Hi, our vineyard robotics group needs its own test machine for the harvest trials: an unmanned electric orchard vehicle with a robot arm that drives down the rows, cuts wine grapes off the vine and lays them in crates it carries. We'll build five a year. Our own workshop has to be able to swap a battery or a broken arm joint.

The lanes leave 1.7 m between the foliage, and the vehicle has to stay inside that over everything that sticks out, whatever the steering is doing. At the row's end it has a headland 3 m wide to turn round in. Slopes go to 10 degrees along the row, and ruts can put one wheel 100 mm above the rest; I want every wheel to stay on the ground, and 150 mm of clearance. 1.2 m/s is fast enough. It travels on a trailer with a 2.8 m bed and should weigh about 300 kg ready to work. It needs five hours of picking on a charge, mostly standing or creeping, at 48 V. It carries 100 kg on deck: two harvest crates of 520 x 365 x 305 mm that the arm fills, and a 640 x 430 and a 430 x 320 mm crate for gear.

Bunches hang 1.0 to 1.4 m up and as far as 1.2 m from the lane's centre line; one side at a time is fine. They weigh up to 2.3 kg on stalks up to 6 mm. Don't squash the berries or drop the bunch. We'll try other hands, so the arm must end in an ISO 9409-1-31.5-4-M5 flange. Satellite positioning has to work between vines 1.8 m tall, and all of it lives in rain and dust. Students walk around it, so it must stop before it touches anyone, even someone lying in the lane, whichever way it drives.

---

**What the vineyard asks**

I size for 445 kg: an estimated 345 kg with empty crates, plus 100 kg of load.

- Slope: 445 x 9.81 x sin 10° = 758 N. Soft ground at 0.1 of the weight adds 430 N. On a 230 mm tyre radius that is 1,188 x 0.23 / 4 = 68 Nm a wheel.
- Average wheel load: 445 x 9.81 / 4 = 1.09 kN.
- Bunch: 2.3 kg in the hand, with the arm at full stretch.

**Choices that fix the layout**

| Question | Taken | Alternative, and why it loses |
|---|---|---|
| Turning in 3 m | Four wheels, each driven and steered ±90°; turns on the spot in a 2.63 m circle | Front wheels steered 40°: the outer corner needs a 5.8 m circle. Skid steering at friction 0.6: about 119 Nm a wheel, and torn soil |
| Ruts | Rear axle rocks ±8°, front axle bolted | Rigid frame: one wheel hangs. Four sprung wheels: the arm's base sways |
| Picking | Six-joint arm | A single-stage slide with 0.82 m of stroke is at least that long when retracted, and takes up most of the deck's width |
| Arm's place | Front corner, 380 mm off centre | On the centre line the farthest bunch is 1.20 m away instead of 0.82 m |
| Holding the bunch | By its stalk, in the cutter | Fingers round the bunch press on the berries |

The shoulder stands 1,215 mm high, in the middle of the picking band. Both harvest crates stand beside the arm. Crates, computer case and mast take up the deck, so the 36 kg battery and power electronics hang between the axles, the battery on the side away from the arm.

**Keeping four wheels down**

The rear axle turns on a 19.05 mm pin in two bronze bushes and stops on rubber buffers. Over the 1,040 mm track, 8° gives 145 mm between the wheels. Carrying half of the 333 kg above it at mid-span, the rear beam (50.8 mm square, 2.3 mm wall) has 425 Nm / 6,070 mm³ = 70 MPa. A box spine ties the pin's two hangers, so wheel thrust doesn't twist the cross members.

**Wheel ends that steer without a fork**

A 9.53 mm bent leg with a rib on each edge reaches over the tyre from the kingpin. The kingpin's axis meets the tyre's middle, so drive thrust doesn't turn the steering. A side force of 0.6 of the wheel load, 492 mm below the leg's top plate, gives 322 Nm; the vertical load adds about 98 Nm. I estimate 140 MPa in the S355, to be tested.

Drive: 750 W at 3,000 rpm is 2.4 Nm; through 40:1 it gives 85 Nm after losses, against 68 Nm. Two 30206 taper bearings carry the hub.

Steering: scrubbing on the spot takes about 0.6 x 1,090 N x 0.06 m = 39 Nm. A 150 W worm gearmotor and a 2:1 gear train make 100:1 and 80 Nm at 45°/s. The worm holds the angle. A pinion straight on the steering wheel would stand 90 mm from the kingpin, but barrel and gearbox need 56.5 + 62 = 118.5 mm, so an idler moves it out to 180 mm. Two 32008 taper bearings carry the kingpin.

**An arm that holds a bunch at full stretch**

Links are 550 and 500 mm, and the pads sit 421 mm beyond the wrist. Torques are estimates with the arm level and 2.3 kg in the hand; J1's is for a 10° slope.

| Joint | Needed, Nm | Rated, Nm | Brake holds, Nm |
|---|---|---|---|
| J1 | 18 | 130 | 240 |
| J2 | 105 | 130 | 240 |
| J3 | 48 | 50 | 80 |
| J4, J5 | 14 | 16 | 40 |
| J6 | small | 16 | 40 |

Each joint is a hollow module: frameless motor, strain-wave reducer with crossed roller bearing, spring brake and driver board. Three sizes serve six joints. A pilot centres each link; its clocking dowel stands in a radial slot, so pilot and dowel can't fight. The upper arm is a pocketed channel with a bonded lid, which makes it a box stiff in torsion.

**Cut and hold in one stroke**

One blade swings past a fixed one. A sprung jaw stands 2° ahead of where the moving pad shuts, so the stalk is clamped before the edges meet. The spring gives 7.8 N/mm x 8.5 mm = 66 N, and 66 x 48 / 56 = 57 N at the pad. Wet, at friction 0.3, two faces hold 34 N; a 2.3 kg bunch pulls 23 N.

Short of dead centre, the sprung jaw would push an unpowered crank open. So the crank closes to 13° past it, where its nose rests on a pin in the hand plate and the spring keeps it shut. On a 6 mm stalk the clamping is hardest about 7° before the jaw shuts: 77 N x 36 / 20 = 139 N in the rod, on a lever of 4.3 mm, is 0.6 Nm of the servo's 1.3 Nm. What the cut adds is part of the stalk test.

**Pieces and how five a year are made**

No dies or moulds pay at this volume, so most shapes come from tube, plate and bar.

| Pieces | Material | Process, and what it asks |
|---|---|---|
| Frame rails, plain cross members | S235 | Sawn box tube, welded; crush sleeves where bolts pass |
| Axle beams, hangers, legs | S355 | Sawn or laser-cut, legs bent; pin bores reamed after welding |
| Barrels | S355 | Turned with stock, bored after welding |
| Kingpins, hubs, gears | C45 | Turned; gears hobbed, hardened, bores ground |
| Gear cases, joint housings | 6061-T6 | Milled or turned; related seats in one set-up |
| Upper arm, output flanges, jaws | 7075-T6 | Milled, turned or laser-cut |
| Deck frame | 6063-T6 | Sawn box tube, welded |
| Deck plate, bay covers, computer case | 5052-H32 | Laser-cut; covers and case folded |
| Blades | Stainless 420 | Laser-cut, hardened, ground |
| Arm covers | PA12 | Sintered, 2.5 mm skin |

Bought: motors, reducers, bearings, wheels, battery, controllers, scanners, cameras, computers and crates.

**Power, cables and stopping**

The battery holds 48 V x 80 Ah = 3.84 kWh, or 768 W for five hours. Going down 10° at full speed returns at most 758 N x 1.45 m/s = 1.1 kW; a 1.5 kW brake resistor takes it when the battery is full.

Wheel cables run through the 22 mm kingpin bores. The arm's supply and signals run through its hollow joints. The hand camera's coax runs outside and lies in a loop on the deck, which the arm draws out.

Three laser scanners, four stop buttons and two bumper edges open one safety relay. It removes motor torque and drops the spring brakes.

**Building and opening it**

Weld and ream the rear cradle, then weld it into the frame. Build the axles with their steering heads, bolt on the front one and hang the rear one on its pin; add hubs and wheels. Fit the bay electronics, scanners, bumpers, deck, mast and computer case. Build the joints on the bench and join the arm from base to wrist, threading its cables. The battery goes in after the arm, from the side; its clamp bolts are reached from below. A joint comes off as a module once its covers, any rear cap and its link are off, its ring of fixing screws out and its leads unplugged.

**Check against the brief**

| Target | Verdict |
|---|---|
| 1.7 m lane | Met: about 1.50 m with wheels turned across and the arm folded inboard |
| 3 m headland | Met: 2.63 m, arm folded inboard |
| 10° slope | Met by calculation: 68 of 85 Nm |
| 100 mm rut | Met: 145 mm |
| 150 mm clearance | **Missed in ruts**: 165 mm on level ground, under the low scanners, but with a front wheel 100 mm up the bay's opposite rear corner comes down to 170 + 14 - 52 = 132 mm. The bay's floor must rise by 18 mm. With a rear wheel up, the low front scanner comes down to 150 mm, so floor and low scanners must also rise by what the tyres flatten |
| 1.2 m/s | Met: 1.45 m/s |
| 2.8 m trailer | Met: 2.50 m |
| 300 kg | **Missed**: about 345 kg. Legs and wheels, with their hubs and drive motors, take 84 kg. Can your trailer and ground take that, or must 45 kg come off the whole vehicle? |
| Five hours, 48 V | Voltage met; duration to be tested, since non-stop driving would exceed 768 W |
| 100 kg, crates | Crates fit. All the load on one joist gives about 60 MPa; rough-ground loads to be tested |
| Reach | Met in length: 0.85 of 1.47 m; paths through foliage and into the crates to be tested |
| 2.3 kg bunch | Not shown yet. The grip holds 34 N against 23 N at rest; what a swing or a brake stop adds has to be worked out. In the arm, J3 is too close to call |
| 6 mm stalk, berries unharmed | To be tested |
| Tool flange | **Missed for hands with a closed centre**: the plug's socket stands 4 mm out of the flange's face. It must move to the flange's side, with the wrist covers cut back to clear its plug; the lead's way from there into the hand, where foliage can't catch it, has to be worked out. The dowel is pressed into the hand: in the flange it would stand 6 mm out and ask every hand for a hole |
| Positioning over 1.8 m vines | Aerial at 2.06 m; reception to be tested |
| Rain and dust | Open: the power station, in its open mesh crate, the monitor, the mast's amplifier and satellite aerial, and the wheel and steering motors have no protection class specified. They need rated models or covers; the whole is then to be tested |
| Workshop swaps | Met, with the vehicle raised on stands to reach the battery's bolts, and a lift table to take its 36 kg |
| Stop before contact | **Missed sideways.** Low scanners at 190 mm cover ahead, behind and, with the wheels straight, the arm's side; turned across, the front wheel there hides ground close beside the vehicle. The other flank is scanned at 645 mm, over someone lying down, so sideways driving that way is by pendant only. Turning on the spot sweeps the wheels over that ground too. Each flank needs a low scanner between its wheels, clear of the bay cover, with its field worked out for every wheel angle and switched by an angle signal that fails safe. Stopping in an estimated 0.8 m is to be tested |

Other open points:

- J3 has 4% in hand at full stretch, on estimated torques. Its sum must be redone with weighed parts before release; if it fails, the wrist must get lighter or J3 larger.
- J2's 105 Nm is above the 87 Nm at which its reducer reaches catalogue life, so frequent moves at full stretch shorten it. Its life over the picking cycle has to be worked out.
- The bumpers are rigid; their edges cover only the last creep. The scanners' stop fields must reach past bumpers and wheels by more than the stopping distance measured loaded, downhill and wet, and cover the arm's reach up to the vines.
- The hand has no brake. Past dead centre the crank stays shut in an emergency stop; a stop that falls between the cut and that point may still drop the bunch. The crank needs a catch that keeps it from running back until the jaw is told to open; it isn't in the model yet.
- Round dowels in round holes at the shoulder, elbow, fork, wrist and hand flange will sometimes need easing with a reamer.

The model that follows still lacks the flank scanners and their field switching, the moved socket, the raised bay floor and low scanners, the crank's catch, and the rated models or covers against rain and dust. They, J3's sum and the measured stop fields hold up its release.

design.py (build123d, millimetres) builds the pieces and their assembly, and ends with product, the parts list, where each made piece names the folder of its shop programs. Part 1 of 6:

FILE: design.py
"""Orchard UGV: four steered wheels, a crate deck, and a six-axis arm that picks grapes. The arm end is the front (-x)."""

import functools
import math
from bisect import bisect
from collections import defaultdict, namedtuple
from itertools import accumulate

from build123d import *


# ---- Frame
TUBE, TUBE_WALL = 50.8, 1.5
STRUT, STRUT_WALL = 38.1, 1.9
CRUSH_D, CRUSH_HOLE = 17.462, 17.5  # plugs welded in where a bolt passes through a tube, and drilled afterwards
FRAME_TOP, FRAME_END, RAIL_Y = 750, 990, 490
FRAME_Z, FRAME_LOW = FRAME_TOP - TUBE / 2, FRAME_TOP - TUBE
BAY_MEMBER_X, AXLE_MEMBER_X = 324, 684
LEDGE_Z, LEDGE_T, LEDGE_FOLD_Y, SKIRT, SKIRT_END, SKIRT_FULL_X, SKIRT_ANGLE = 748, 1.52, 560, 88, 60, 540, 45
STRIP_T, STRIP_TOP_X, STRIP_LOW_X, STRIP_FROM, STRIP_TO = 1.9, 630, 535, 4, 92
STRIP_SCREWS = [(x, -46) for x in (-500, -390, 390, 500)]
PANEL_SLOT, PANEL_SLOT_W, PANEL_SLOT_S = 670, 12, -28
PANEL_BUTTONS, PANEL_KEY, PANEL_SOCKET = [(165, -58), (220, -58)], (-5, -58), (-85, -58)
PANEL_SPOTS = [*PANEL_BUTTONS, PANEL_KEY, PANEL_SOCKET]
LAMP_X, LAMP_Y = 970, 539

# ---- Battery bay
TUB_T, TUB_X, TUB_FLOOR_X, TUB_Y, TUB_FLOOR_Y, BAY_KNEE, BAY_LOW = 1.21, 345, 285, 594, 538, 425, 172
BAY_FLOOR = BAY_LOW + TUB_T
TUB_PORT, TUB_PORT_Y, TUB_PORT_Z, PORT_LANES, PORT_LANE_R = 56, 150, 655, 10, 18  # near the rocking axle's pivot
LUG_T, COVER_T, COVER_X, COVER_LOW_X, COVER_TOP, COVER_RETURN = 9.53, 1.9, 352, 292, 680, 46
COVER_Y = TUB_Y + 3
COVER_STUD_X, COVER_STUD_Z, COVER_SLOT, COVER_SLOT_AT = 305, 651, (46, 11), (-152, 645)
COVER_FOOT_X, COVER_FOOT_Y = 220, 516
BATTERY, BATTERY_Y, MAT_T, STRAP_T, STRAP_Y, STRAP_BOLT_X = (480, 270, 225), -325, 4, 1.9, 90, 265  # behind the near cover
BATTERY_PLUG, BATTERY_POLE_X, BATTERY_HANDLE_X = (48, 80, 22), 11, 195
CHOCK_L, CHOCK_SCREWS = 560, [(x, BATTERY[1] / 2 + 19) for x in (-260, -90, 90, 260)]
SHELF, SHELF_T, DRIVER_Y, POWER_Y = (500, 300), 6.35, 15, 340
SHELF_SCREWS = [(x, y) for x in (-238, 238) for y in (-138, 138)]
Unit = namedtuple("Unit", "size spots poles", defaults=[2])  # a boxed unit: its size, where each copy stands, and its terminals
CONTROLLER = Unit((140, 120, 30), [(-90, -70), (90, -70), (-90, 70), (90, 70)], 4)
FUSE = Unit((70, 36, 32), [(-160, 110), (-160, 20), (-160, 65), (-160, -25), (-40, -32)])
CONTACTOR = Unit((56, 56, 60), [(-40, 20), (70, 20)])
BUSBAR = Unit((100, 50, 30), [(140, 110)], 4)
CONVERTER = Unit((110, 70, 32), [(-150, -90), (10, -90)])
SAFETY_RELAY = Unit((90, 45, 70), [(165, -90)], 4)
CHOPPER = Unit((100, 60, 36), [(-20, 110)], 4)
CHANGEOVER = Unit((90, 50, 30), [(178, 20)], 3)
EAR, EAR_T = 14, 2
WALL_UNIT, WALL_UNIT_YS, WALL_UNIT_Z, WALL_NOSE, WALL_SCREW, WALL_STUD, WALL_POLE = (64, 64, 50), (330, 420), 610, 36, 25, 16, 20  # isolator and charge socket
RESISTOR, RESISTOR_Z, RESISTOR_GLAND, RESISTOR_SCREWS = (400, 170, 70), 330, (22, 14), [(u, v) for u in (-170, 170) for v in (-70, 70)]  # outside on the front wall, in the open air

# ---- Axles
WHEELBASE, TRACK, TYRE_D, TYRE_W, RIM_D, LUGS = 1350, 1040, 460, 120, 270, 14
AXLE_X, KING_Y, AXLE_Z = WHEELBASE / 2, TRACK / 2, TYRE_D / 2
BEAM_WALL, BEAM_TOP, BEAM_SHORT, INNER_X, INNER_Y, POST_Y, SIDE_ARM_Z, BEAM_TIE_Y = 2.3, 558, 49, 390, 540, 330, 530, 200
PIVOT_Z = BEAM_TOP - TUBE / 2
PLATE_T = 9.53
HANGER_XS = (BAY_MEMBER_X + TUBE / 2, AXLE_MEMBER_X + TUBE / 2)
HANGER_HALF, HANGER_WAIST, HANGER_CHIN, HANGER_TAIL, HANGER_WINDOW = 85, (38, 110), (32, 28), 60, (34, 80)
SPINE_H, SPINE_WALL, SPINE_Z, PIN_PORT = 101.6, 1.9, 93, 28  # the box between the hangers, its middle above the pivot
PIN_D, BUSH_D, BUSH_L, BUSH_RIM, PIVOT_D, END_PLAY = 19.05, 23.812, 25.4, 2, 31.75, 0.5
PIVOT_FROM = HANGER_XS[0] + PLATE_T + END_PLAY + BUSH_RIM
PIVOT_L = HANGER_XS[1] - END_PLAY - BUSH_RIM - PIVOT_FROM
PIN_GRIP, KEEPER_T, KEEPER_GROOVE, KEEPER_SCREWS = HANGER_XS[1] + PLATE_T - HANGER_XS[0], 4.76, 14, [(-18, 22), (18, 22)]
ROCK, BUFFER_Y, BUFFER_D, BUFFER_H = 8, 375, 50, 20
BUFFER_TOP = PIVOT_Z + TUBE / 2 / math.cos(math.radians(ROCK)) + (BUFFER_Y + BUFFER_D / 2) * math.tan(math.radians(ROCK)) + BUFFER_H

# ---- Scanners: one at each front corner, and one behind the rocking axle
SCANNER_D, SCANNER_H, SCANNER_WINDOW, SCANNER_PCD, SCANNER_PLUG, SCANNER_LOOK = 106, 80, 50, 64, (16, 14), 135
SCANNER_HOOD_T, SCANNER_POST_AT = 3.04, (35, -85)
SCAN_Z = 190  # low enough to see a person who lies in the row
SCANNER_POST_Z = SCAN_Z + SCANNER_WINDOW / 2 + SCANNER_H + SCANNER_HOOD_T
Post = namedtuple("Post", "at zs turn")  # where it stands, its ends' heights, and how its hood is turned
SCANNER_POSTS = {
    "Near": Post((-FRAME_END - TUBE / 2, -RAIL_Y), (FRAME_LOW, FRAME_TOP), 0),
    "Far": Post((-FRAME_END - TUBE / 2, RAIL_Y), (SCANNER_POST_Z, FRAME_TOP), 0),  # under the arm
    "Rear": Post((HANGER_XS[1] + PLATE_T + TUBE / 2, 0), (SCANNER_POST_Z, PIVOT_Z - 18), -90),
}

# ---- Steering heads
LEG_T, LEG_R, LEG_W, LEG_IN, LEG_UP, LEG_OUT = 9.53, 22, 124, -85, 262, 46
RIB_T, RIB_TIP, RIB_FOOT, RIB_INSIDE, RIB_BACK, RIB_NOTCH = 7.94, 24, 20, (-78, 239), -114, (-91, 254)  # the notch passes under the worm head
LEG_WINDOW, LEG_WINDOW_Z = (40, 80), 186
CABLE_WAY, GUARD_T, GUARD_SCREWS, LEG_CLIP_Z = 12, 1.9, [(-12, -50), (12, -50)], 130
CLIP_BORE, CLIP_T, CLIP_ARM = 10, 1, 14
KING_Z = AXLE_Z + LEG_UP + LEG_T
KING_D, KING_BORE, KING_FLANGE, KING_FLANGE_T, KING_PCD, KING_SEAL, KING_TIP = 40, 22, 84, 10.5, 66, 50, 35
KING_BEARING = (KING_D, 68, 19)  # 32008
CIRCLIP_T, CIRCLIP_GROOVE = 2.5, (71, 2.65)  # DIN 472
BARREL_Z, BARREL_D, BARREL_PCD, BARREL_PILOT, BARREL_PILOT_H, SEAL_Z, SEAL_ROOM, BEARING_GAP = 504, 113, 89, 76, 6, 513.5, 7, 12
CASE_Z, CASE_H, CASE_FLOOR, CASE_AF, CASE_END_R, CASE_LID_T = 562, 41, 7, 150, 56, 3.04
LOW_BEARING_Z = SEAL_Z + SEAL_ROOM
TOP_BEARING_Z = LOW_BEARING_Z + KING_BEARING[2] + BEARING_GAP
GEAR_HUB_Z = TOP_BEARING_Z + KING_BEARING[2]
MODULE, WHEEL_TEETH, IDLER_TEETH, PINION_TEETH, BACKLASH, TRAIN_ANGLE = 2.5, 48, 36, 24, 0.15, 30
IDLER_X = MODULE * (WHEEL_TEETH + IDLER_TEETH) / 2
PINION_X = IDLER_X + MODULE * (IDLER_TEETH + PINION_TEETH) / 2
GEAR_Z, GEAR_W, WHEEL_BORE, IDLER_BORE, PINION_BORE = 575, 16, KING_D + 0.05, 20, 20
Key = namedtuple("Key", "w h length depth form angles", defaults=["A", (0,)])  # DIN 6885: depth in the shaft; form A has round ends, B square ones
IDLER_PIN, IDLER_FOOT, IDLER_TIP, PINION_KEY = 16, 14, 12, Key(6, 6, 14, 3.5)
KING_KEY, KING_KEY_Z, KEY_SEAT_R, LID_SEAL_D = Key(12, 8, 20, 5, "B", (0, 180)), 580.7, 2.5, 42
WORM_PCD, WORM_PILOT, WORM_HALF, WORM_OFFSET, STEER_MOTOR_D, STEER_MOTOR_END = 70, 50, 45, 63, 114, 190
LID_SCREWS = [(x, s * y) for x, y in ((-67, 38), (0, 76), (160, 54)) for s in (1, -1)]
ENCODER_RING, ENCODER_R, ENCODER_NOSE, ENCODER_GAP = (100, 112, 2), 53, 16, 0.8
ENCODER_SCREWS = [(3 - ENCODER_R, y) for y in (-18, 18)]
TIE_PLATE, TIE_T, TIE_PITCH, TIE_Z = (160, 60), 3.04, 25, 19

# ---- Wheel ends, measured outboard from the tyre's middle
HUB_BEARING = (30, 62, 17.25)  # 30206
OUTER_BEARING_U, INNER_BEARING_U, HUB_SEAL_D, HUB_FLANGE_U, DISC_U, HUB_NOSE_U = -2, -44, 40, 8, 20, 54
HUB_END_U, HUB_END_D, HUB_THREAD_U, HUB_KEY, HUB_KEY_U = -115, 25, -73, Key(8, 7, 36, 4), -95
WHEEL_PCD, WHEEL_PILOT, DISC_T = 110, 60, 4  # 10 inch wheel, four M10 on 110
DRIVE_PCD, DRIVE_PILOT, DRIVE_FLANGE_T, HUB_WINDOW, HUB_WINDOW_PCD = 104, 70, 10, 20, 100
CAP_T, CAP_LINE = 1.21, [(0, 0), (32, 0), (78, 10), (92, 21)]

# ---- Deck
DECK_RAIL, JOIST_W, JOIST_H, DECK_T = 38.1, 25.4, 63.5, 1.9
DECK_END, DECK_Y, DECK = 984, RAIL_Y + DECK_RAIL / 2, FRAME_TOP + JOIST_H + DECK_T
JOIST_XS = (0, *(s * x for x in (BAY_MEMBER_X, AXLE_MEMBER_X, DECK_END - JOIST_W / 2) for s in (1, -1)))
DECK_BOLT_XS = [s * x for x in (450, 755, 915) for s in (1, -1)]
BEARER_BOLT_XS = (755, 915)
BOARD_T, BOARD_LOW, BOARD_TOP, BOARD_X, BOARD_EAR_X, BOARD_EAR_TOP, BOARD_LIP = 1.9, 782, 886, 705, 940, 858, 18
LATCH_XS, LATCH, LATCH_T, LATCH_Z, LATCH_PITCH = (-775, -130, 122), (140, 44), 3.04, 804, 52
BOARD_SCREW_XS = (480, 790)
STOP_X, STOP_Z, STOP_BOX, STOP_SCREWS = 895, 855, (96, 56, 84), [(-28, -11), (28, -11)]

# ---- Bumpers, measured outward from the frame's end
BUMPER_TOP, BOW_R, BOW_X, BOW_ANGLE, BOW, BOW_WALL = 703, 2100, 232, 34, (25.4, 63.5), 1.9
WEB_T, WEB_X, BUMPER_ARM_Y, BUMPER_ARM_END, BUMPER_BOLT_YS = 3.04, 120, 180, 215, (-235, -110, 110, 235)
PAD = [(124, 215), (228, 215), (186, 470), (124, 430)]
PAD_SCREWS = [(150, 240), (150, 415)]
CAMERA_SCREW_Y, CAMERA_Z, CAMERA_TAB = 47.5, 855, 124  # high enough to see the ground over the bow

# ---- What the deck carries
YELLOW_CRATE, LONG_CRATE, SHORT_CRATE, GREEN_CRATE = (520, 365, 305), (430, 640, 305), (430, 320, 305), (440, 290, 265)
YELLOW_X, BLUE_X, LOAD_Y, GREEN_AT, CRATE_FLOOR = -590, -108, -465, (715, 333), 8
GRIP_STRIP = (400, 50, 2)
STATION, STATION_AT, SPARE_H = (300, 220, 225), (-160, -328), 155
BOX, BOX_T, BOX_AT, BOX_Z, BOX_LIP = (475, 610, 160), 1.9, (602, -160), 932, 30
BOX_EAVE, BOX_SEAL, BOX_SEAL_GAP, BOX_SEAL_SQUEEZE = 8, (6, 10), 2.5, 0.9
BOX_POSTS, CASE_POST_D = [(x, y) for x in (-122, 128) for y in (-280, 160)], 28.575
BOX_SCREW_YS, BOX_SCREW_Z, BAND_XS, BAND_W = (-200, 200), 18, (-25, 96), 30
FANS, FAN_SCREWS, FAN_H, HOOD = [(-114, 160), (38, 160)], [(-35.75, -35.75), (35.75, 35.75)], 34, (130, 120)
FAN_SKIRT, FAN_SKIRT_H = (116, 106, 15), 22
HANDLES, HANDLE_PITCH = [(-210, 45), (210, 45)], 180
ENTRY_Y, ENTRY_Z, ENTRY_WINDOW, ENTRY_PITCH, ENTRY_LANES = 20, 70, (110, 30), 136, [11 * k - 44 for k in range(9)]
COMPUTER = Unit((170, 200, 70), [(-96, -170), (110, -170)], 4)
RECEIVER = Unit((120, 80, 35), [(-125, 225)])
INERTIAL = Unit((50, 40, 24), [(-125, 50)], 1)
RADIO = Unit((120, 80, 35), [(64, 210)])
FILTER = Unit((66, 110, 10), [(35, 60)], 0)
DESK, DESK_T, DESK_X, DESK_FOOT = (220, 360, 185), 1.9, 240, 30
MONITOR_X, MONITOR_SCREW_Y, MONITOR_LEAN = -50, 60, 18
DESK_SCREWS = [(x, s * (DESK[1] / 2 + 17)) for x in (-70, 55) for s in (1, -1)]
MAST_AT, MAST, MAST_TOP, MAST_FOOT_T = (876, 100), 40, 2040, 9.53  # 40 x 40 profile, slot 8
MAST_Z = DECK + MAST_FOOT_T
AERIAL_X, AERIAL_TOP, AERIAL_ARM, AERIAL_ARM_ZS, AMPLIFIER_Z, MAST_TIE_ZS = 992, 2535, 25.4, (1730, 1860), 1535, (1110, 1570)
GUSSET, GUSSET_HOLE = 56, 36
BIGHT_XS, BIGHT_Y = (-968, -866), -200
DECK_PORT, DECK_PORTS = 44, [(920, -60), (180, 0), (-912, 225)]

# ---- Arm
ARM_AT, ARM_PLATE_T, ARM_BEARER_Y, ARM_PCD = (-835, 380), 15.88, 300, 130  # base: four M8 on 130
SHOULDER_Z, UPPER_ARM, FOREARM = 1215, 550, 500
HEADING, LEAN, ELBOW_BEND, WRIST_BEND = 240, 7, 120, 53
ARM_SIDE, WRIST_SIDE, LINK_T = 64, 46, 12.7  # the output faces of J2 and J3, and of J5, beside the arm's plane
PEDESTAL_D, PEDESTAL_WALL, PEDESTAL_FOOT = 101.6, 3, 156
BASE_SOCKET_D, BASE_SOCKET_PCD = 26, 40
SLEEVE_L, SLEEVE_FLOOR, SLEEVE_COVER_Z, SLEEVE_PORT_Z, HOSE_BAND_X, HOSE_BAND_W = 89, 6, 50, 14, 151, 10
FOREARM_D, FOREARM_WALL, FOREARM_BORE, FOREARM_FOOT_T, ROOT_X, FORK_HALF, FORK_COVER_XS = 82.55, 1.9, 79.5, 14, 385, 24, (418, 448)
FORK_SCREW_Y, FORK_DOWEL_Y, FORK_DOWEL = 16, 7, (4, 16)
BEAM_RADII, BEAM_WAIST, BEAM_WAIST_X, BEAM_SIDE, BEAM_LID_T = (52, 41), 38, 360, 7, 3.04
BEAM_H, BEAM_END_T, BEAM_FLOOR, BEAM_BOSSES = 20, 12, 4, [(100, 16), (225, -16), (315, 16), (460, -16)]
SKIN, SEAM_X = 2.5, 269


class Drive(namedtuple("Drive", "name gear ratio watts od fixed_pcd body stator stator_l stator_bore spline out_pcd cup screw fixed_count out_count flange_t spline_t bearing_t brim_t "
                                "brake brake_t brake_nm keepers dowel grams plug_r rated peak")):
    """One size of arm joint. Depths run from its output face inward."""

    tube_shoulder = property(lambda s: s.flange_t + 0.2 - SHAFT_SEAL[2])
    gear_face = property(lambda s: s.flange_t + s.spline_t)
    front = property(lambda s: s.gear_face + s.bearing_t + s.brim_t)
    seat = property(lambda s: s.front + HOUSING_FLANGE)
    web = property(lambda s: s.front + 9.5)
    back = property(lambda s: s.web + s.stator_l + 4.5)
    brake_end = property(lambda s: s.back + REAR_PLATE_T + s.brake_t)
    board = property(lambda s: s.brake_end + 8)
    board_top = property(lambda s: s.board + BOARD_THICK)
    end = property(lambda s: s.board_top + SCALE_GAP + SCALE_HUB)
    post_pcd = property(lambda s: (s.body + s.stator) / 2)
    lead_r = property(lambda s: s.stator / 2 - 3.5)


HOUSING_FLANGE, REAR_PLATE_T, BRAKE_FLANGE, BOARD_THICK, FIXED_SCREW_L = 6, 6, 2.5, 1.6, 35
ROTOR_BEARING, PRELOAD_ROOM, SHAFT_SEAL = (20, 27, 4), 1.2, (20, 26, 4)  # 6704
SHAFT_COLLAR, SHAFT_BORE, CABLE_TUBE, CABLE_TUBE_WALL, OUT_PILOT, OUT_PILOT_H = 22.4, 17, 15.875, 1.6, 25, 3
DOWEL_SLOT_PLAY, DOWEL_SLOT_BAND, DOWEL_SLOT_RUN = 0.04, 0.02, 1  # the output flange's slot is wider than the dowel by the play, plus or minus the band, and longer by the run
SHAFT_DRILL, TUBE_SEAT, TUBE_JOURNAL, TUBE_BUSH_L = 16.669, 14.5, 15, 8  # the cable tube is glued in the output flange, and runs in a bush in the rotor shaft
SCALE_D, SCALE_T, SCALE_HUB, SCALE_GAP, SENSOR_R = 34.5, 1.3, 6.3, 1.3, 13.5  # the encoders' discs, one on each side of the board
REAR_CAP_WALL, REAR_CAP_ROOM, REAR_CAP_LAP, REAR_CAP_SCREW, REAR_CAP_PORT, REAR_CAP_BEVEL = 2, 29.5, 13.5, 9.5, 12, 9
O_RING_CORD, O_RING_AT, O_RING_GROOVE, BUNG_D = 1.5, 4.5, (2, 1.2), 14
LEAD_ANGLE, LEAD_NOTCH, BRAKE_LEAD_ANGLE, BRAKE_NOTCH = 30, 7, -30, 4
SOCKETS, PLUG_H, SMALL_PLUG_H, BUS_D = {"bus in": 192, "bus out": 168, "signal in": 216, "signal out": 144, "motor": 76, "brake": -65}, 20, 8, 2.4
# Rated: the motor's continuous torque through the reducer at 70 %, within the reducer's limit for average torque (140, 64 and 51 Nm). Peak: within its repeated peak
LARGE = Drive("Large", 25, 120, 300, 110, 102, 92, 76, 30, 42, 86, 77, 63, 4, 12, 16, 8, 10, 18, 3, 62, 14, 2, (25, 25), (4, 10), (900, 450, 110, 200), 29, 130, 217)
MEDIUM = Drive("Medium", 20, 100, 150, 90, 83, 76, 60, 26, 34, 70, 62, 51, 3, 12, 16, 7, 8, 17, 3, 48, 12, 0.8, (25, 20), (3, 8), (520, 230, 55, 120), 26, 50, 107)
SMALL = Drive("Small", 17, 100, 75, 80, 74, 67, 52, 16, 31, 60, 54, 43, 3, 8, 8, 7, 6.5, 17, 2.5, 42, 10, 0.4, (25, 20), (3, 8), (420, 115, 25, 70), 24.5, 16, 36)

# A knuckle: the ring plate that carries a joint square to its link. side: its output face; base: the face that is screwed and dowelled on; foot: how thick its foot is, if it has one
Knuckle = namedtuple("Knuckle", "name drive side t base half screw screw_ys dowel dowel_y cover_x foot")
SHOULDER = Knuckle("Shoulder", LARGE, ARM_SIDE, LINK_T, 66, 50, 6, (-30, -16, 16, 30), (5, 12), 42, 47, 0)
ELBOW = Knuckle("Elbow", MEDIUM, ARM_SIDE, 18, 55, 30, 6, (-20, 20), (4, 10), 10, 49, 12)
WRIST = Knuckle("Wrist", SMALL, WRIST_SIDE, 10, 50, 30, 5, (-20, 20), (3, 8), 10, 44, 10)
TOE_Y, TOE_SCREW_Y = -22, -15  # beside the arm's plane: where a foot ends, and its second row of screws
SHOULDER_FOOT_D = 108
J1_Z = SHOULDER_Z - SHOULDER.base - LINK_T
PEDESTAL_Z = DECK + ARM_PLATE_T
PEDESTAL_L = J1_Z - LARGE.seat - 2 * LINK_T - PEDESTAL_Z
J4_X, J6_X = ELBOW.base + SLEEVE_L + SMALL.seat, WRIST.base + SLEEVE_L + SMALL.seat

# Covers, as rows along the link: x, y from, y to (y is the joint's axis), half width, fullness
SHOULDER_ROWS = [(0, -87, 80, 63, 4), (30, -86.5, 77, 63, 3.8), (60, -81, 67, 62, 2.9), (97, -64, 61.5, 61.5, 2), (131, -61, 61, 61, 2)]
ELBOW_ROWS = [(0, -77, 80, 52, 4), (32, -76, 76, 52, 3.6), (72, -63, 57, 48, 2.6), (112, -46.5, 46, 45, 2), (140, -43, 43, 43, 2), (J4_X - 1, -43, 43, 43, 2)]
WRIST_ROWS = [(0, -81, 62, 45, 4), (28, -80, 58, 45, 3.6), (66, -66, 48, 45, 2.6), (106, -47, 44, 44, 2), (140, -43, 43, 43, 2), (J6_X + 12, -43, 43, 43, 2)]
FORK_ROWS = [(352, -44.3, 44.3, 44.3, 2), (368, -45, 55, 45, 2.1), (388, -46, 71, 46, 2.6), (420, -36, 76, 45, 3), (460, -4, 77, 43, 3), (FOREARM, 14, 77, 42, 3)]
FORK_CHIN = [(399, -50), (431, WRIST_SIDE - 0.5)]
HAND_ROWS = [(0, -42, 42, 42, 2), (30, -42, 42, 42, 2), (75, -39, 39, 39, 2), (106, -37, 37, 37, 2)]
# The blue cover: x, half width, height over its open side
UPPER_ROWS = [(0, 62, 80), (80, 60, 78), (200, 49, 63), (290, 45, 58), (400, 49, 66), (500, 51, 70), (UPPER_ARM, 50, 69)]
UPPER_ENDS = (60, 48)

# ---- Hand, along z from the tool flange
TOOL_FLANGE_D, TOOL_FLANGE_T, TOOL_PCD, TOOL_PILOT, TOOL_RECESS = 64, 14, 31.5, 20, 4.5  # ISO 9409-1-31.5-4-M5
HAND_DISC, HAND_DISC_T, HAND_BORE, HAND_LUG, HAND_LUG_SCREWS = 72, 8, 14, (44, 10, 22), [(-14, 22), (14, 22)]
HAND_T, HAND_HALF, HAND_COVER_Z, HAND_TIP = 6.35, 22, 60, 251
SERVO_Z, SERVO_SCREWS, EYE_SCREWS, EYE_SOCKET = 75, [(-10, 46), (10, 46)], [(-10, 120), (6, 120)], (27, 124, -21)
JAW_L, JAW_T, JAW_OPEN, JAW_ARM, JAW_FACE, JAW_BACK, JAW_EYE, JAW_PIVOT = 58, 12.7, 27, 20, 5, 20, 11, 8
CRANK_R, CRANK_T, ROD_L, ROD_T, ROD_PIN, THRUST_T = 4.8, 4.76, 115, 3.04, 5, 1.6  # shut, the crank rests 13 degrees past dead centre
CRANK_NOSE, CRANK_STOP_R = (19, 6), 17  # its nose's reach and width, and how far from its centre the stop pin stands
SERVO, HORN_D, HORN_BUSH, HAND_CONVERTER, HAND_CONVERTER_AT = (28.5, 46.5, 34), 20, 23, (10, 25, 25), (50, -30)
SHANK_XS, SHANK_END, FIXED_JAW_SCREWS, JAW_DOWEL, JAW_DOWEL_AT = (-7, 5), -51, [(-1, -22), (-1, -44)], (4, 16), (-1, -33)  # from the pivot, as are the holding jaw's sizes
HOLD_AT, HOLD_T, HOLD_BUSH, HOLD_EYE, HOLD_LEAD, HOLD_GIVE = (-17, -20), 9.53, (JAW_PIVOT, 10, 9), 8, 2, 10  # degrees: how far it stands ahead of the shut moving jaw, and how far it yields
Spring = namedtuple("Spring", "wire outer coils free fitted")
HOLD_SPRING, SPRING_AT, SPRING_SEAT = Spring(1.6, 12, 6.5, 32.5, 24), (-5, -68), 6  # 7.8 N/mm: 57 N on the pad at rest, 85 N on a 4 mm stalk
BLADE_T, BLADE_LAP, BLADE_HEEL, BLADE_ANGLE, BLADE_SCREWS = 2.28, 1, 13.5, 22, [(24, 15), (48, 15)]
GRIP, GRIP_AT, GRIP_PITCH = (JAW_FACE, 40, 9), 36, 5  # the pads, their middle from the pivot, and their grooves
JAW_Z, BLADE_Z = HAND_TIP - JAW_L, HAND_T + JAW_T + BLADE_T  # the pivot, and the plane in which the blades pass


def rod_end(opening):
    """The pin in the moving blade's arm, with the jaw open by an angle."""
    return JAW_ARM * math.cos(math.radians(opening)), JAW_Z - JAW_ARM * math.sin(math.radians(opening))


def crank_angle(opening):
    x, z = rod_end(opening)
    span = math.hypot(x, z - SERVO_Z)
    return math.degrees(math.atan2(z - SERVO_Z, x) - math.acos((CRANK_R**2 + span**2 - ROD_L**2) / (2 * CRANK_R * span)))


def crank_rest():
    """Where the crank rests with the jaw shut: as far past dead centre as crank_angle(0) is short of it."""
    x, z = rod_end(0)
    return 2 * math.degrees(math.atan2(z - SERVO_Z, x)) - crank_angle(0)


CRANK_SWING = round(crank_rest() - crank_angle(JAW_OPEN), 1)


def crank_stop():
    """The pin in the hand plate that the crank's nose comes to rest on."""
    aside = math.degrees(math.asin((CRANK_NOSE[1] + JAW_DOWEL[0]) / 2 / CRANK_STOP_R))
    x, y = polar(CRANK_STOP_R, crank_angle(JAW_OPEN) + CRANK_SWING + aside)
    return x, SERVO_Z + y

# ---- Materials and finishes
S235, S355, C45, STAINLESS = "mild steel S235", "structural steel S355", "steel C45", "stainless steel 304"
AL6061, AL6063, AL5052, AL7075 = "aluminium 6061-T6", "aluminium 6063-T6", "aluminium 5052-H32", "aluminium 7075-T6"
BLUE, ARM_BLUE, WHITE, CREAM, BLACK = "#2a2cb4 paint", "#10548c paint", "#f2f2f4 paint", "#e8dcb4 paint", "#161618 paint"
GREY, SILVER, CHAMPAGNE, SLATE, YELLOW_ZINC = "#8e959c paint", "#c4c2c4 paint", "#bdb49c paint", "#5c5f6c paint", "#cfc48a paint"

# ---- Threads and standard heads
PITCH = {3: 0.5, 4: 0.7, 5: 0.8, 6: 1, 8: 1.25, 10: 1.5}
CLEAR = {3: 3.4, 4: 4.5, 5: 5.5, 6: 6.6, 8: 9, 10: 11}
CLINCH = {4: (5.4, 7.9, 2), 5: (6.4, 8.7, 2), 6: (8.7, 11, 4)}  # hole, across, high
WASHERS = {6: ("DIN 7349", 17, 3), 8: ("DIN 9021", 24, 2)}  # standard, across, thick
RIVET_NUT_D = 7
HEADS = {  # across, high
    "ISO4762": {3: (5.5, 3), 4: (7, 4), 5: (8.5, 5), 6: (10, 6), 8: (13, 8)},
    "ISO7380": {3: (5.7, 1.65), 4: (7.6, 2.2), 5: (9.5, 2.75), 6: (10.5, 3.3), 8: (14, 4.4), 10: (17.5, 5.5)},
    "ISO10642": {3: (6.72, 1.86), 4: (8.96, 2.48), 5: (11.2, 3.1), 8: (17.92, 4.96)},
    "ISO4017": {8: (13, 5.3), 10: (16, 6.4)},
}
CAP, BUTTON, SUNK, HEX = HEADS
UP, DOWN, PX, NX, PY, NY = (0, 0, 1), (0, 0, -1), (1, 0, 0), (-1, 0, 0), (0, 1, 0), (0, -1, 0)
BASE = (Align.CENTER, Align.CENTER, Align.MIN)
CUT = Mode.SUBTRACT


# ======== Features that many pieces share ========

Drilling = namedtuple("Drilling", "at along d depth blind thread sink seat fit")
FEATURES = {}


def piece(title, **entry):
    """Names a piece, and keeps its holes, its turned profile and its undrilled shape with it, for the machine programs."""

    def wrap(make):
        @functools.cache
        @functools.wraps(make)
        def once(*sizes):
            FEATURES.clear()
            part = make(*sizes)
            part.label, part.features = title.format(*sizes), dict(FEATURES)
            part.entry = {k: v(*sizes) if callable(v) else v.format(*sizes) if isinstance(v, str) else v for k, v in entry.items()}
            return part

        return once

    return wrap


def made(title, material, finish=None, **more):
    return piece(title, material=material, finish=finish or material, **more)


def bought(title, name, finish, grams, **more):
    return piece(title, bought=name, finish=finish, grams=grams, **more)


def polar(r, angle, *rest):
    return (r * math.cos(math.radians(angle)), r * math.sin(math.radians(angle)), *rest)


def circle_of(d, count, z=0, first=0):
    return [polar(d / 2, first + 360 * k / count, z) for k in range(count)]


def at_z(points, z):
    return [(p[0], p[1], z) for p in points]


def facing(at, way, x_dir=None):
    return Location(Plane(origin=at, x_dir=x_dir, z_dir=way))


def outline(corners, r=0):
    """A flat face through its corners; a third number is that corner's radius."""
    face = Face(Wire.make_polygon([c[:2] for c in corners]))
    for c in corners:
        if radius := c[2] if len(c) > 2 else r:
            face = face.fillet_2d(radius, [face.vertices().sort_by_distance(c[:2])[0]])
    return face if face.normal_at().Z > 0 else -face


def folded(line, t, r):
    """The section of a bent sheet. line runs along one face, with the metal on its left; r is the inside radius."""
    points = [Vector(p) for p in line]
    ways = [(b - a).normalized() for a, b in zip(points, points[1:])]
    near, far = [], []
    for p, a, b in zip(points, [ways[0], *ways], [*ways, ways[-1]]):
        turn = a.cross(b).Z
        q = p + Vector(-a.Y - b.Y, a.X + b.X) * (t / (1 + a.dot(b)))
        radii = (0, 0) if abs(turn) < 1e-9 else (r + t, r) if turn > 0 else (r, r + t)
        near.append((p.X, p.Y, radii[0]))
        far.append((q.X, q.Y, radii[1]))
    return outline(near + far[::-1])


def chamfered(profile):
    """A profile of (radius, z) corners, with each third number worked out as a chamfer."""
    out = []
    for before, (r, z, *c), after in zip(profile[-1:] + profile, profile, profile[1:] + profile[:1]):
        for q in (before, after) if c else ():
            f = c[0] / math.dist(q[:2], (r, z))
            out.append((r + (q[0] - r) * f, z + (q[1] - z) * f))
        out += [] if c else [(r, z)]
    return out


def turned(profile, mode=Mode.ADD):
    """Revolves a profile about z."""
    FEATURES.setdefault("profile", chamfered(profile))
    revolve(Plane.XZ * outline(chamfered(profile)), Axis.Z, mode=mode)


def ring(bore, d, z0, z1, mode=Mode.ADD):
    turned([(bore / 2, z0), (d / 2, z0), (d / 2, z1), (bore / 2, z1)], mode)


def block(size, at=(0, 0, 0), r=0, mode=Mode.ADD):
    """A block that stands on at, with upright corners of radius r."""
    x, y = size[0] / 2, size[1] / 2
    extrude(Pos(at) * outline([(-x, -y), (x, -y), (x, y), (-x, y)], r), size[2], dir=UP, mode=mode)


def peg(d, length, at=(0, 0, 0), way=UP, mode=Mode.ADD):
    with Locations(facing(at, way)):
        Cylinder(d / 2, length, align=BASE, mode=mode)


def box_tube(w, h, wall, length):
    """Rectangular tube along z, from 0; w lies along x."""
    FEATURES["section"] = {"type": "box", "w": w, "h": h, "wall": wall, "r": 2 * wall}
    block((w, h, length), r=2 * wall)
    block((w - 2 * wall, h - 2 * wall, length), r=wall, mode=CUT)


def round_tube(d, wall, length):
    FEATURES["section"] = {"type": "tube", "d": d, "wall": wall}
    ring(d - 2 * wall, d, 0, length)


def holes(points, d, depth, along=DOWN, blind=False, thread=0, sink=0, seat=None, fit=False):
    """Drills at each point. sink: the diameter of a 90 degree countersink; seat: a counterbore's diameter and depth; fit: reamed or bored."""
    FEATURES.setdefault("blank", BuildPart._get_context().part)
    FEATURES.setdefault("holes", []).extend(Drilling(tuple(Vector(p)), tuple(Vector(along).normalized()), d, depth, blind, thread, sink, seat, fit) for p in points)
    r = (thread or d) / 2
    side = [(seat[0] / 2, 0), (seat[0] / 2, seat[1]), (r, seat[1])] if seat else [(sink / 2, 0), (r, sink / 2 - r)] if sink else [(r, 0)]
    if thread and blind:
        side += [(r, depth - 3 * PITCH[thread]), (d / 2, depth - 3 * PITCH[thread])]
    side += [(d / 2, depth), (0, depth + 0.3 * d)] if blind else [(r, depth), (0, depth)]
    tool = Solid.revolve(Plane.XZ * outline([(0, 0), *side]), 360, Axis.Z)
    with Locations(*[facing(p, along) for p in points]):
        add(tool, mode=CUT)


def taps(points, size, depth, along=DOWN, blind=False):
    """Tapped holes; a blind one is drilled three pitches deeper than its thread."""
    core = {8: 6.8}.get(size, round(size - PITCH[size], 1))
    holes(points, core, depth + 3 * PITCH[size] * blind, along, blind, size)


def sunk_holes(points, size, depth, along=DOWN):
    holes(points, CLEAR[size], depth, along, sink=HEADS[SUNK][size][0])


def rim_notch(r, angle, width):
    """The plan of a round-ended notch from radius r outward: a lead with its plug on is laid into it from the side."""
    with BuildSketch(mode=Mode.PRIVATE) as s:
        with Locations(Rot(0, 0, angle) * Pos(r + 15, 0)):
            SlotOverall(30, width)
    return s.sketch


def key_seats(key, d, z):
    """Seats round a shaft, the first on its +x side. Beyond a square end they run on by the cutter's corner."""
    r, length = (key.w / 2, key.length) if key.form == "A" else (KEY_SEAT_R, key.length + 2 * KEY_SEAT_R)
    FEATURES["key seat"] = (key, d, z, length, r)
    with BuildSketch(Plane.YZ.offset(d / 2 - key.depth), mode=Mode.PRIVATE) as seat:
        with Locations((0, z)):
            if key.form == "A":
                SlotOverall(length, key.w, rotation=90)
            else:
                RectangleRounded(key.w, length, r)
    for angle in key.angles:
        extrude(Rot(0, 0, angle) * seat.sketch, key.w, dir=polar(1, angle, 0), mode=CUT)


def keyways(key, d, z0, z1):
    """Keyways round a bore, the first on its +x side, their corners rounded for the quench."""
    to, half, r = d / 2 + key.h - key.depth + 0.3, key.w / 2, 0.5
    side = [(-half, half), *((to - r + x, half - r + y) for x, y in (polar(r, a) for a in range(90, -1, -15)))]
    for angle in key.angles:
        corners = [Vector(x, s * y).rotate(Axis.Z, angle) for s in (-1, 1) for x, y in side[::-s]]
        FEATURES.setdefault("keyways", []).append({"type": "polygon", "outline": [(round(q.X, 3), round(q.Y, 3)) for q in corners]})
        extrude(Pos(0, 0, z0) * Rot(0, 0, angle) * outline([(0, -half), (to, -half, r), (to, half, r), (0, half)]), z1 - z0, dir=UP, mode=CUT)


def gear_blank(teeth, bore, z0, z1):
    tip = MODULE * (teeth + 2) / 2
    return [(bore / 2, z0, 0.5), (tip, z0), (tip, z1), (bore / 2, z1, 0.5)]


def cut_teeth(teeth, z0, z1):
    """Cuts 20 degree involute gaps; a tooth points along +x."""
    FEATURES["teeth"] = (teeth, z0, z1)
    pitch, pressure = MODULE * teeth / 2, math.radians(20)
    base, root = pitch * math.cos(pressure), pitch - 1.25 * MODULE
    involute = lambda r: math.tan(a := math.acos(min(base / r, 1))) - a
    half_gap = lambda r: math.degrees((math.pi * MODULE / 2 + BACKLASH) / (2 * pitch) + involute(r) - involute(pitch))
    start = max(base, root + 0.3 * MODULE)
    radii = [start + (pitch + 1.2 * MODULE - start) * k / 5 for k in range(6)]
    flanks = [[Vector(polar(r, s * half_gap(r))) for r in radii] for s in (1, -1)]
    feet = [Vector(polar(root, s * 0.6 * half_gap(start))) for s in (1, -1)]
    mouth = Vector(pitch + 2 * MODULE, 0)
    edges = [Edge.make_line(*feet)]
    for flank, foot in zip(flanks, feet):
        edges += [Edge.make_line(foot, flank[0]), Edge.make_spline(flank), Edge.make_line(flank[-1], mouth)]
    gap = Solid.extrude(Pos(0, 0, z0) * Face(Wire(edges)), Vector(0, 0, z1 - z0))
    with PolarLocations(0, teeth, 180 / teeth):
        add(gap, mode=CUT)


def cross_section(x, y0, y1, z0, z1, n, side):
    """A superellipse across x, widest at z = 0; with side, only its half on that side."""
    y, half, edges = (y0 + y1) / 2, (y1 - y0) / 2, []
    for high in {0: (z1, z0), 1: (z1,)}[side]:
        turns = [k * math.pi / 400 for k in range(401)]
        fine = [Vector(x, y + half * math.copysign(abs(math.cos(t)) ** (2 / n), math.cos(t)), high * abs(math.sin(t)) ** (2 / n) * (0 < k < 400)) for k, t in enumerate(turns)]
        run = [0, *accumulate((b - a).length for a, b in zip(fine, fine[1:]))]
        spots = [(bisect(run, s := run[-1] * k / 12) - 1, s) for k in range(1, 12)]
        points = [fine[0], *(fine[i] + (fine[i + 1] - fine[i]) * ((s - run[i]) / (run[i + 1] - run[i])) for i, s in spots), fine[-1]]
        ways = [Vector(0, 0, way * high).normalized() * (run[-1] / 12) for way in (1, -1)]
        edges.append(Edge.make_spline(points, ways, parameters=list(range(13)), scale=False))
    return Wire([*edges, Edge.make_line((x, y0, 0), (x, y1, 0))] if side else edges)


def closing(row, depth, how):
    """Rows that close an end over depth, as a "dome" or as a "barrel" about y."""
    x, y0, y1, high, n = row
    y, rows = (y0 + y1) / 2, []
    for f in (0.12, 0.2, 0.3, 0.4, 0.5, 0.6, 0.7, 0.8, 0.87, 0.93, 0.97, 0.99):
        fy = f if how == "dome" else (1 - (1 - f * f) ** (n / 2)) ** (1 / n)
        rows.append((x + depth * math.sqrt(1 - f * f), y + (y0 - y) * fy, y + (y1 - y) * fy, high * f, n))
    return rows


def evened(rows, count=22):
    """Rows at even steps, on curves that pass through the given ones and never overshoot them."""
    steps = [math.hypot(b[0] - a[0], max(abs(v - u) for u, v in zip(a[1:4], b[1:4]))) for a, b in zip(rows, rows[1:])]
    rates = [[(v - u) / h for u, v in zip(a, b)] for a, b, h in zip(rows, rows[1:], steps)]
    slopes = [rates[0], *([2 * p * q / (p + q) if p * q > 0 else 0 for p, q in zip(a, b)] for a, b in zip(rates, rates[1:])), rates[-1]]
    out = []
    for i in range(count):
        s, k = i * sum(steps) / (count - 1), 0
        while k < len(steps) - 1 and s > steps[k]:
            s, k = s - steps[k], k + 1
        t, h = s / steps[k], steps[k]
        out.append([(1 + 2 * t) * (1 - t) ** 2 * a + t * (1 - t) ** 2 * h * p + t * t * (3 - 2 * t) * b + t * t * (t - 1) * h * q for a, b, p, q in zip(rows[k], rows[k + 1], slopes[k], slopes[k + 1])])
    return out


def half_body(rows, wall=0, start=None, end=None, count=22):
    """The half of a smooth body that lies above z = 0, or with wall the room inside it. start and end, (depth, how), close it beyond its first and last row."""
    slope = lambda k, i: 0 if k in (0, len(rows) - 1) else (rows[k + 1][i] - rows[k - 1][i]) / (rows[k + 1][0] - rows[k - 1][0])
    past = 1 if wall else 0
    rows = [(r[0], *(r[i] + s * wall * math.hypot(1, slope(k, i)) for i, s in ((1, 1), (2, -1), (3, -1))), r[4]) for k, r in enumerate(rows)]
    rows = closing(rows[0], wall - start[0], start[1]) + rows if start else [(rows[0][0] - past, *rows[0][1:]), *rows[1:]]
    rows = rows + closing(rows[-1], end[0] - wall, end[1])[::-1] if end else [*rows[:-1], (rows[-1][0] + past, *rows[-1][1:])]
    sections = [cross_section(x, y0, y1, 0, high + past / 2, n, 1) for x, y0, y1, high, n in evened(rows, count)]
    return Solid.make_loft([Pos(0, 0, -past / 2) * s for s in sections])


def cover_bosses(skin, spots):
    """Screw bosses that reach from a half cover's skin down to (x, y, z), counterbored for M3."""
    for x, y, z in spots:
        add(skin & (Pos(x, y, z) * Solid.make_cylinder(5.5, 80)))
    for x, y, z in spots:
        peg(CLEAR[3], 4, (x, y, z - 1), mode=CUT)
        peg(6.4, 80, (x, y, z + 3), mode=CUT)


# ======== Standard parts ========


@piece("Screw {0} M{1}x{2}", bought="{0} M{1}x{2}")
def make_screw(kind, d, length):
    across, high = HEADS[kind][d]
    r, tip = across / 2, min(0.12 * d, 0.6)
    head = {
        CAP: [(d / 2, 0), (r, 0), (r, high, 0.1 * d), (0, high)],
        BUTTON: [(d / 2, 0), (r, 0), (r, 0.15 * high), (0.8 * r, 0.6 * high), (0.45 * r, high), (0, high)],
        SUNK: [(d / 2, -high), (r, 0), (0, 0)],
        HEX: [(d / 2, 0), (0, 0)],
    }[kind]
    with BuildPart() as p:
        turned([(0, -length), (d / 2, -length, tip), *head])
        top = 0 if kind in (SUNK, HEX) else high
        with BuildSketch(Plane.XY.offset(top)):
            RegularPolygon(r if kind == HEX else (0.4 if kind == CAP else 0.31) * d, 6, major_radius=False)
        extrude(amount=high if kind == HEX else -0.55 * high, mode=Mode.ADD if kind == HEX else CUT)
    return p.part


@piece("Nut {0} M{1}", bought=lambda kind, d: f"{kind} M{d}" + "x0.75" * (d == 12))
def make_nut(kind, d):
    across, high, collar = {("ISO10511", 4): (7, 3.2, 5), ("ISO10511", 6): (10, 5.2, 7), ("ISO10511", 8): (13, 6.8, 9.2), ("ISO4035", 8): (13, 4, 4), ("ISO4035", 12): (18, 6, 6)}[kind, d]
    with BuildPart() as p:
        with BuildSketch():
            RegularPolygon(across / 2, 6, major_radius=False)
        extrude(amount=high)
        peg(0.9 * across, collar)
        peg(d, collar, mode=CUT)
    return p.part


@piece("Clinch nut M{0}", bought="CLINCH M{0}")
def make_clinch_nut(d):
    hole, across, high = CLINCH[d]
    with BuildPart() as p:
        turned([(d / 2, -0.9), (hole / 2, -0.9), (hole / 2, 0), (across / 2, 0), (across / 2, high), (d / 2, high)])
    return p.part


@piece("Dowel {0}x{1}", bought="ISO2338 {0}x{1}")
def make_dowel(d, length):
    with BuildPart() as p:
        turned([(0, 0), (d / 2, 0, 0.1 * d), (d / 2, length, 0.1 * d), (0, length)])
    return p.part


@piece("Set screw", bought="ISO4026 M3x5")
def make_set_screw():
    with BuildPart() as p:
        turned([(0, -5), (1.5, -5, 0.36), (1.5, 0), (0, 0)])
        with BuildSketch():
            RegularPolygon(0.75, 6, major_radius=False)
        extrude(amount=-2, mode=CUT)
    return p.part


@bought("Wide washer M{0}", lambda d: f"washer {WASHERS[d][0]} M{d}", "zinc steel", 5)
def make_wide_washer(d):
    with BuildPart() as p:
        ring(d + 0.4, WASHERS[d][1], 0, WASHERS[d][2])
    return p.part


@piece("Wave washer", bought="DIN137 M8")
def make_wave_washer():
    with BuildPart() as p:
        ring(8.4, 16, 0, 0.5)
    return p.part


@piece("Tapping screw", bought="TAPPING 3.5x13")
def make_tapping_screw():
    with BuildPart() as p:
        turned([(0, -13), (0.35, -13), (1.75, -10.2), (1.75, 0), (3.3, 0), (3.3, 2.9, 1.1), (0, 2.9)])
    return p.part


def male(d, pitch, z0, z1):
    return [{"male": True, "d": d, "pitch": pitch, "from": [0, 0, z0], "to": [0, 0, z1]}]


def female(d, pitch, z0, z1):
    return [{**male(d, pitch, z0, z1)[0], "male": False}]


@bought("Rivet nut", "knurled rivet nut M5 with flush head", "zinc steel", 2, threads=female(5, PITCH[5], -3, -11))
def make_rivet_nut():
    r = RIVET_NUT_D / 2 + 0.01
    with BuildPart() as p:
        turned([(2.5, -11), (r, -11, 0.4), (r, -0.5), (r + 0.5, 0), (2.8, 0), (2.8, -3), (2.5, -3)])
    return p.part


@bought("Shoulder screw {0}x{2:.0f}", "precision shoulder screw, ordered to length: {0} x {2:.2f}, M{1} x {3}", "blackened steel", lambda d, m, grip, tip: round(d * d * (grip + 2.3 * d) * 0.006, 1), threads=lambda d, m, grip, tip: male(m, PITCH[m], 0, -tip))
def make_shoulder_screw(d, thread, grip, tip):
    head = grip + 0.7 * d
    with BuildPart() as p:
        turned([(0, -tip), (thread / 2, -tip, 0.4), (thread / 2, 0), (d / 2 - 0.02, 0), (d / 2 - 0.02, grip), (0.8 * d, grip), (0.8 * d, head, 0.5), (0, head)])
        with BuildSketch(Plane.XY.offset(head)):
            RegularPolygon(d / 4, 6, major_radius=False)
        extrude(amount=-0.4 * d, mode=CUT)
    return p.part


@bought("Bush {0:.0f}", "flanged oil-impregnated bronze bush {0} x {1} x {2}, bore 0.1 over until it is pressed in", "bronze", lambda d, od, length: round((od * od - d * d) * length * 0.007), material="phosphor bronze")
def make_bush(d, od, length):
    with BuildPart() as p:
        turned([(d / 2 + 0.05, -BUSH_RIM), (od / 2 + 3, -BUSH_RIM), (od / 2 + 3, 0), (od / 2 + 0.022, 0), (od / 2 + 0.022, length, 0.5), (d / 2 + 0.05, length)])
    return p.part


@bought("Key {0.w}x{0.length}", "parallel key DIN 6885 {0.form} {0.w} x {0.h} x {0.length}", "steel", 15)
def make_key(key):
    with BuildPart() as p:
        with BuildSketch(Plane.YZ):
            if key.form == "A":
                SlotOverall(key.length, key.w, rotation=90)
            else:
                Rectangle(key.w, key.length)
        extrude(amount=key.h)
    return p.part


def taper_race(bearing):
    """The radii at which the two rings part, at the cone's small and large end."""
    bore, d, _ = bearing
    return bore / 2 + 0.28 * (d - bore) / 2, bore / 2 + 0.7 * (d - bore) / 2


@bought("Bearing {1} cone", "taper roller bearing {1}", "steel", 140)
def make_bearing_cone(bearing, number):
    (small, large), (bore, d, w) = taper_race(bearing), bearing
    with BuildPart() as p:
        turned([(bore / 2, 0, 0.8), (small, 0), (large, w), (bore / 2, w, 1)])
    return p.part

@bought("Bearing {1} cup", "taper roller bearing {1}", "steel", 100)
def make_bearing_cup(bearing, number):
    (small, large), (bore, d, w) = taper_race(bearing), bearing
    with BuildPart() as p:
        turned([(small + 0.04, 0), (d / 2, 0, 1), (d / 2, w, 0.5), (large + 0.04, w)])
    return p.part


@bought("Seal {0}", "NBR shaft seal with dust lip, {0} x {1} x {2}", "black rubber", lambda d, od, w: round(od * w / 18), material="rubber NBR")
def make_seal(d, od, w):
    with BuildPart() as p:
        turned([(od / 2 + 0.1, 0), (od / 2 + 0.1, w), (od / 2 - 1, w), (od / 2 - 1, 1), (d / 2 + 1.2, 1), (d / 2 + 0.8, w - 0.5), (d / 2 - 0.25, w - 0.5), (d / 2 - 0.25, w - 1), (d / 2 + 0.4, 0)])
    return p.part


@bought("Lock nut M{0}", "self-locking slotted shaft nut M{0} x 1.5", "steel", lambda d, *_: 2 * d, threads=lambda d, od, w: female(d, 1.5, 0, w))
def make_lock_nut(d, od, w):
    with BuildPart() as p:
        turned([(d / 2, 0), (od / 2, 0, 2), (od / 2, w, 0.5), (d / 2, w)])
        with PolarLocations(od / 2, 4):
            Box(4, 5, w, align=BASE, mode=CUT)
    return p.part


def tube_plug(w, h, wall, depth):
    block((w, h, 3), r=2 * wall)
    block((w - 2 * wall + 0.04, h - 2 * wall + 0.04, depth), (0, 0, -depth), r=wall)  # the ribs as they lie in the tube
    block((w - 8, h - 8, depth), (0, 0, -depth), r=2, mode=CUT)


@bought("Tube cap", "ribbed tube plug for 2 inch box tube", "black plastic", 12, material="LDPE")
def make_tube_cap(wall):
    with BuildPart() as p:
        tube_plug(TUBE, TUBE, wall, 12)
    return p.part


@bought("Bow plug", "ribbed tube plug for 1 x 2.5 inch box tube", "black plastic", 7, material="LDPE")
def make_bow_plug():
    with BuildPart() as p:
        tube_plug(*BOW, BOW_WALL, 8)
    return p.part


@bought("Cable clip", "P-clip 10 mm, plastic-coated steel, for M4", "black plastic", 5)
def make_cable_clip():
    """Its screw is the origin; the cable runs along y, loose enough to twist."""
    r = CLIP_BORE / 2 + CLIP_T
    with BuildPart() as p:
        block((CLIP_ARM + 5, 10, CLIP_T), ((CLIP_ARM - 5) / 2, 0, 0))
        peg(2 * r, 10, (CLIP_ARM, -5, r + 0.1), PY)
        peg(CLIP_BORE, 10, (CLIP_ARM, -5, r + 0.1), PY, CUT)
        holes([(0, 0, CLIP_T)], CLEAR[4], CLIP_T)
    return p.part


def boxed_unit(unit):
    """An electrical unit with a fixing ear at each end and terminals on top."""
    w, d, h = unit.size
    with BuildPart() as p:
        block((w, d, h - 6), r=4)
        block((w + 2 * EAR, min(d, 30), EAR_T), r=3)
        for k in range(unit.poles):
            block((w / unit.poles - 8, 18, 6), (w * ((k + 0.5) / unit.poles - 0.5), 0, h - 6), r=1)
        holes(at_z(ears(unit, (0, 0)), EAR_T), CLEAR[4], EAR_T)
    return p.part


def ears(unit, *spots):
    return [(x + s * (unit.size[0] + EAR) / 2, y) for x, y in spots or unit.spots for s in (-1, 1)]


# ======== Frame ========


@made("Frame rail", S235, BLUE)
def make_frame_rail():
    with BuildPart() as p:
        box_tube(TUBE, TUBE, TUBE_WALL, 2 * FRAME_END)
        holes([(0, TUBE / 2, FRAME_END + x) for x in DECK_BOLT_XS], CRUSH_HOLE, TUBE, NY)
    return p.part


def member(wall):
    with BuildPart() as p:
        box_tube(TUBE, TUBE, wall, 2 * RAIL_Y - TUBE)
        holes([(0, -TUBE / 2, 120)], 5, 5, PY)  # weld vent
    return p.part


@made("Cross member", S235, BLUE)
def make_cross_member():
    return member(TUBE_WALL)


@made("Cradle member", S355, BLUE)
def make_cradle_member():
    """The two that carry the rocking axle."""
    return member(BEAM_WALL)


@made("End member", S235, BLUE)
def make_end_member():
    with BuildPart() as p:
        box_tube(TUBE, TUBE, TUBE_WALL, 2 * RAIL_Y - TUBE)
        holes([(TUBE / 2, 0, RAIL_Y - TUBE / 2 + y) for y in BUMPER_BOLT_YS], CRUSH_HOLE, TUBE, NX)
    return p.part


def bolt_sleeve(length):
    FEATURES["section"] = {"type": "round", "d": CRUSH_D}
    peg(CRUSH_D, length)
    holes([(0, 0, length)], CLEAR[8], length)


@made("Frame sleeve", S235, BLUE)
def make_frame_sleeve():
    with BuildPart() as p:
        bolt_sleeve(TUBE)
    return p.part


def skirt_plane():
    """The outer face of the near ledge's skirt: x along the vehicle, y up the slope, origin on the fold."""
    return Plane(origin=(0, -LEDGE_FOLD_Y, LEDGE_Z), x_dir=PX, z_dir=(0, *polar(1, 90 + SKIRT_ANGLE)))


def panel_openings():
    with BuildSketch() as s:
        with Locations(*[(k * (PANEL_SLOT + 12) / 4, PANEL_SLOT_S) for k in (-1, 1)]):
            SlotOverall(PANEL_SLOT / 2 - 6, PANEL_SLOT_W)
        with Locations(*PANEL_SPOTS):
            Circle(6.2)
    return s.sketch


@made("Ledge", S235, BLUE)
def make_ledge():
    skirt = skirt_plane()
    low = skirt.from_local_coords((0, -SKIRT))
    with BuildPart() as p:
        section = folded([(-RAIL_Y - TUBE / 2, LEDGE_Z), (-LEDGE_FOLD_Y, LEDGE_Z), (low.Y, low.Z)], LEDGE_T, 2.5)
        extrude(Plane.YZ * section, FRAME_END, both=True)
        for s in (1, -1):
            taper = [(s * SKIRT_FULL_X, -SKIRT), (s * (FRAME_END - 12), -SKIRT_END), (s * FRAME_END, -SKIRT_END + 14), (s * (FRAME_END + 5), -SKIRT - 5), (s * SKIRT_FULL_X, -SKIRT - 5)]
            extrude(skirt * outline(taper), 5, both=True, mode=CUT)
        extrude(skirt * panel_openings(), 5, both=True, mode=CUT)
        for s in (1, -1):
            for x in (LAMP_X, STOP_X):
                peg(8.5, LEDGE_T, (s * x, -LAMP_Y, LEDGE_Z), DOWN, CUT)
        holes([skirt.from_local_coords(q) for q in STRIP_SCREWS], CLINCH[4][0], LEDGE_T, -skirt.z_dir, fit=True)
    return p.part


@made("Side strip", AL5052, WHITE)
def make_side_strip():
    with BuildPart() as p:
        with BuildSketch():
            add(outline([(-STRIP_TOP_X, -STRIP_FROM), (STRIP_TOP_X, -STRIP_FROM), (STRIP_LOW_X, -STRIP_TO), (-STRIP_LOW_X, -STRIP_TO)], 2))
            add(panel_openings(), mode=CUT)
            with Locations(*STRIP_SCREWS):
                Circle(CLEAR[4] / 2, mode=CUT)
        extrude(amount=STRIP_T)
    return p.part


@bought("{0} button", "panel push button 12 mm, IP67, 24 V 2 A, {0}", lambda colour: {"Red": "#d0203c plastic", "Green": "#1c9c78 plastic"}[colour], 14, threads=male(12, 0.75, 0, -14))
def make_panel_button(colour):
    with BuildPart() as p:
        turned([(0, -22), (5, -22), (5, -14), (6, -14), (6, 0), (13, 0), (13, 4, 1), (9.5, 4), (9.5, 7, 1), (0, 7)])
    return p.part


@bought("Key switch", "panel key switch 12 mm, IP67, 24 V 2 A, with key", "black plastic", 30, threads=male(12, 0.75, 0, -14))
def make_key_switch():
    with BuildPart() as p:
        turned([(0, -22), (5, -22), (5, -14), (6, -14), (6, 0), (15, 0), (15, 5, 1.5), (7, 5), (7, 10, 1), (0, 10)])
        block((24, 4, 16), (0, 0, 10), r=1.5)
    return p.part


@bought("Service socket", "panel socket 12 mm for the CAN pendant, with hinged cap, IP67", "black plastic", 30, threads=male(12, 0.75, 0, -14))
def make_service_socket():
    with BuildPart() as p:
        turned([(0, -22), (5, -22), (5, -14), (6, -14), (6, 0), (0, 0)])
        block((62, 28, 3), r=5)
        block((50, 24, 12), (4, 0, 3), r=5)
        peg(9, 20, (-25, -10, 7), PY)
    return p.part


@bought("Lamp", "amber LED marker lamp 12 to 60 V 2 W, M8 stud", "#f0622a plastic", 60, threads=male(8, 1.25, 0, -10))
def make_lamp():
    with BuildPart() as p:
        turned([(0, -10), (4, -10), (4, 0), (11, 0), (11, 4), (6, 6), (6, 30), (0, 30)])
        with BuildSketch(Plane.XZ):
            with Locations((0, 52)):
                Ellipse(22, 29)
            split(bisect_by=Plane.YZ)
        revolve(axis=Axis.Z)
    return p.part


# ======== Battery bay: vented under the ledges and drained at its corners, with sealed or covered units inside ========


def front_wall():
    """The outer face of the tub's sloping front wall, with its origin under the brake resistor."""
    up = Vector(TUB_FLOOR_X - TUB_X, 0, BAY_KNEE - BAY_LOW)
    return Plane(origin=Vector(-TUB_FLOOR_X, 0, BAY_LOW) + up * ((RESISTOR_Z - BAY_LOW) / up.Z), x_dir=NY, z_dir=Vector(NY).cross(up))
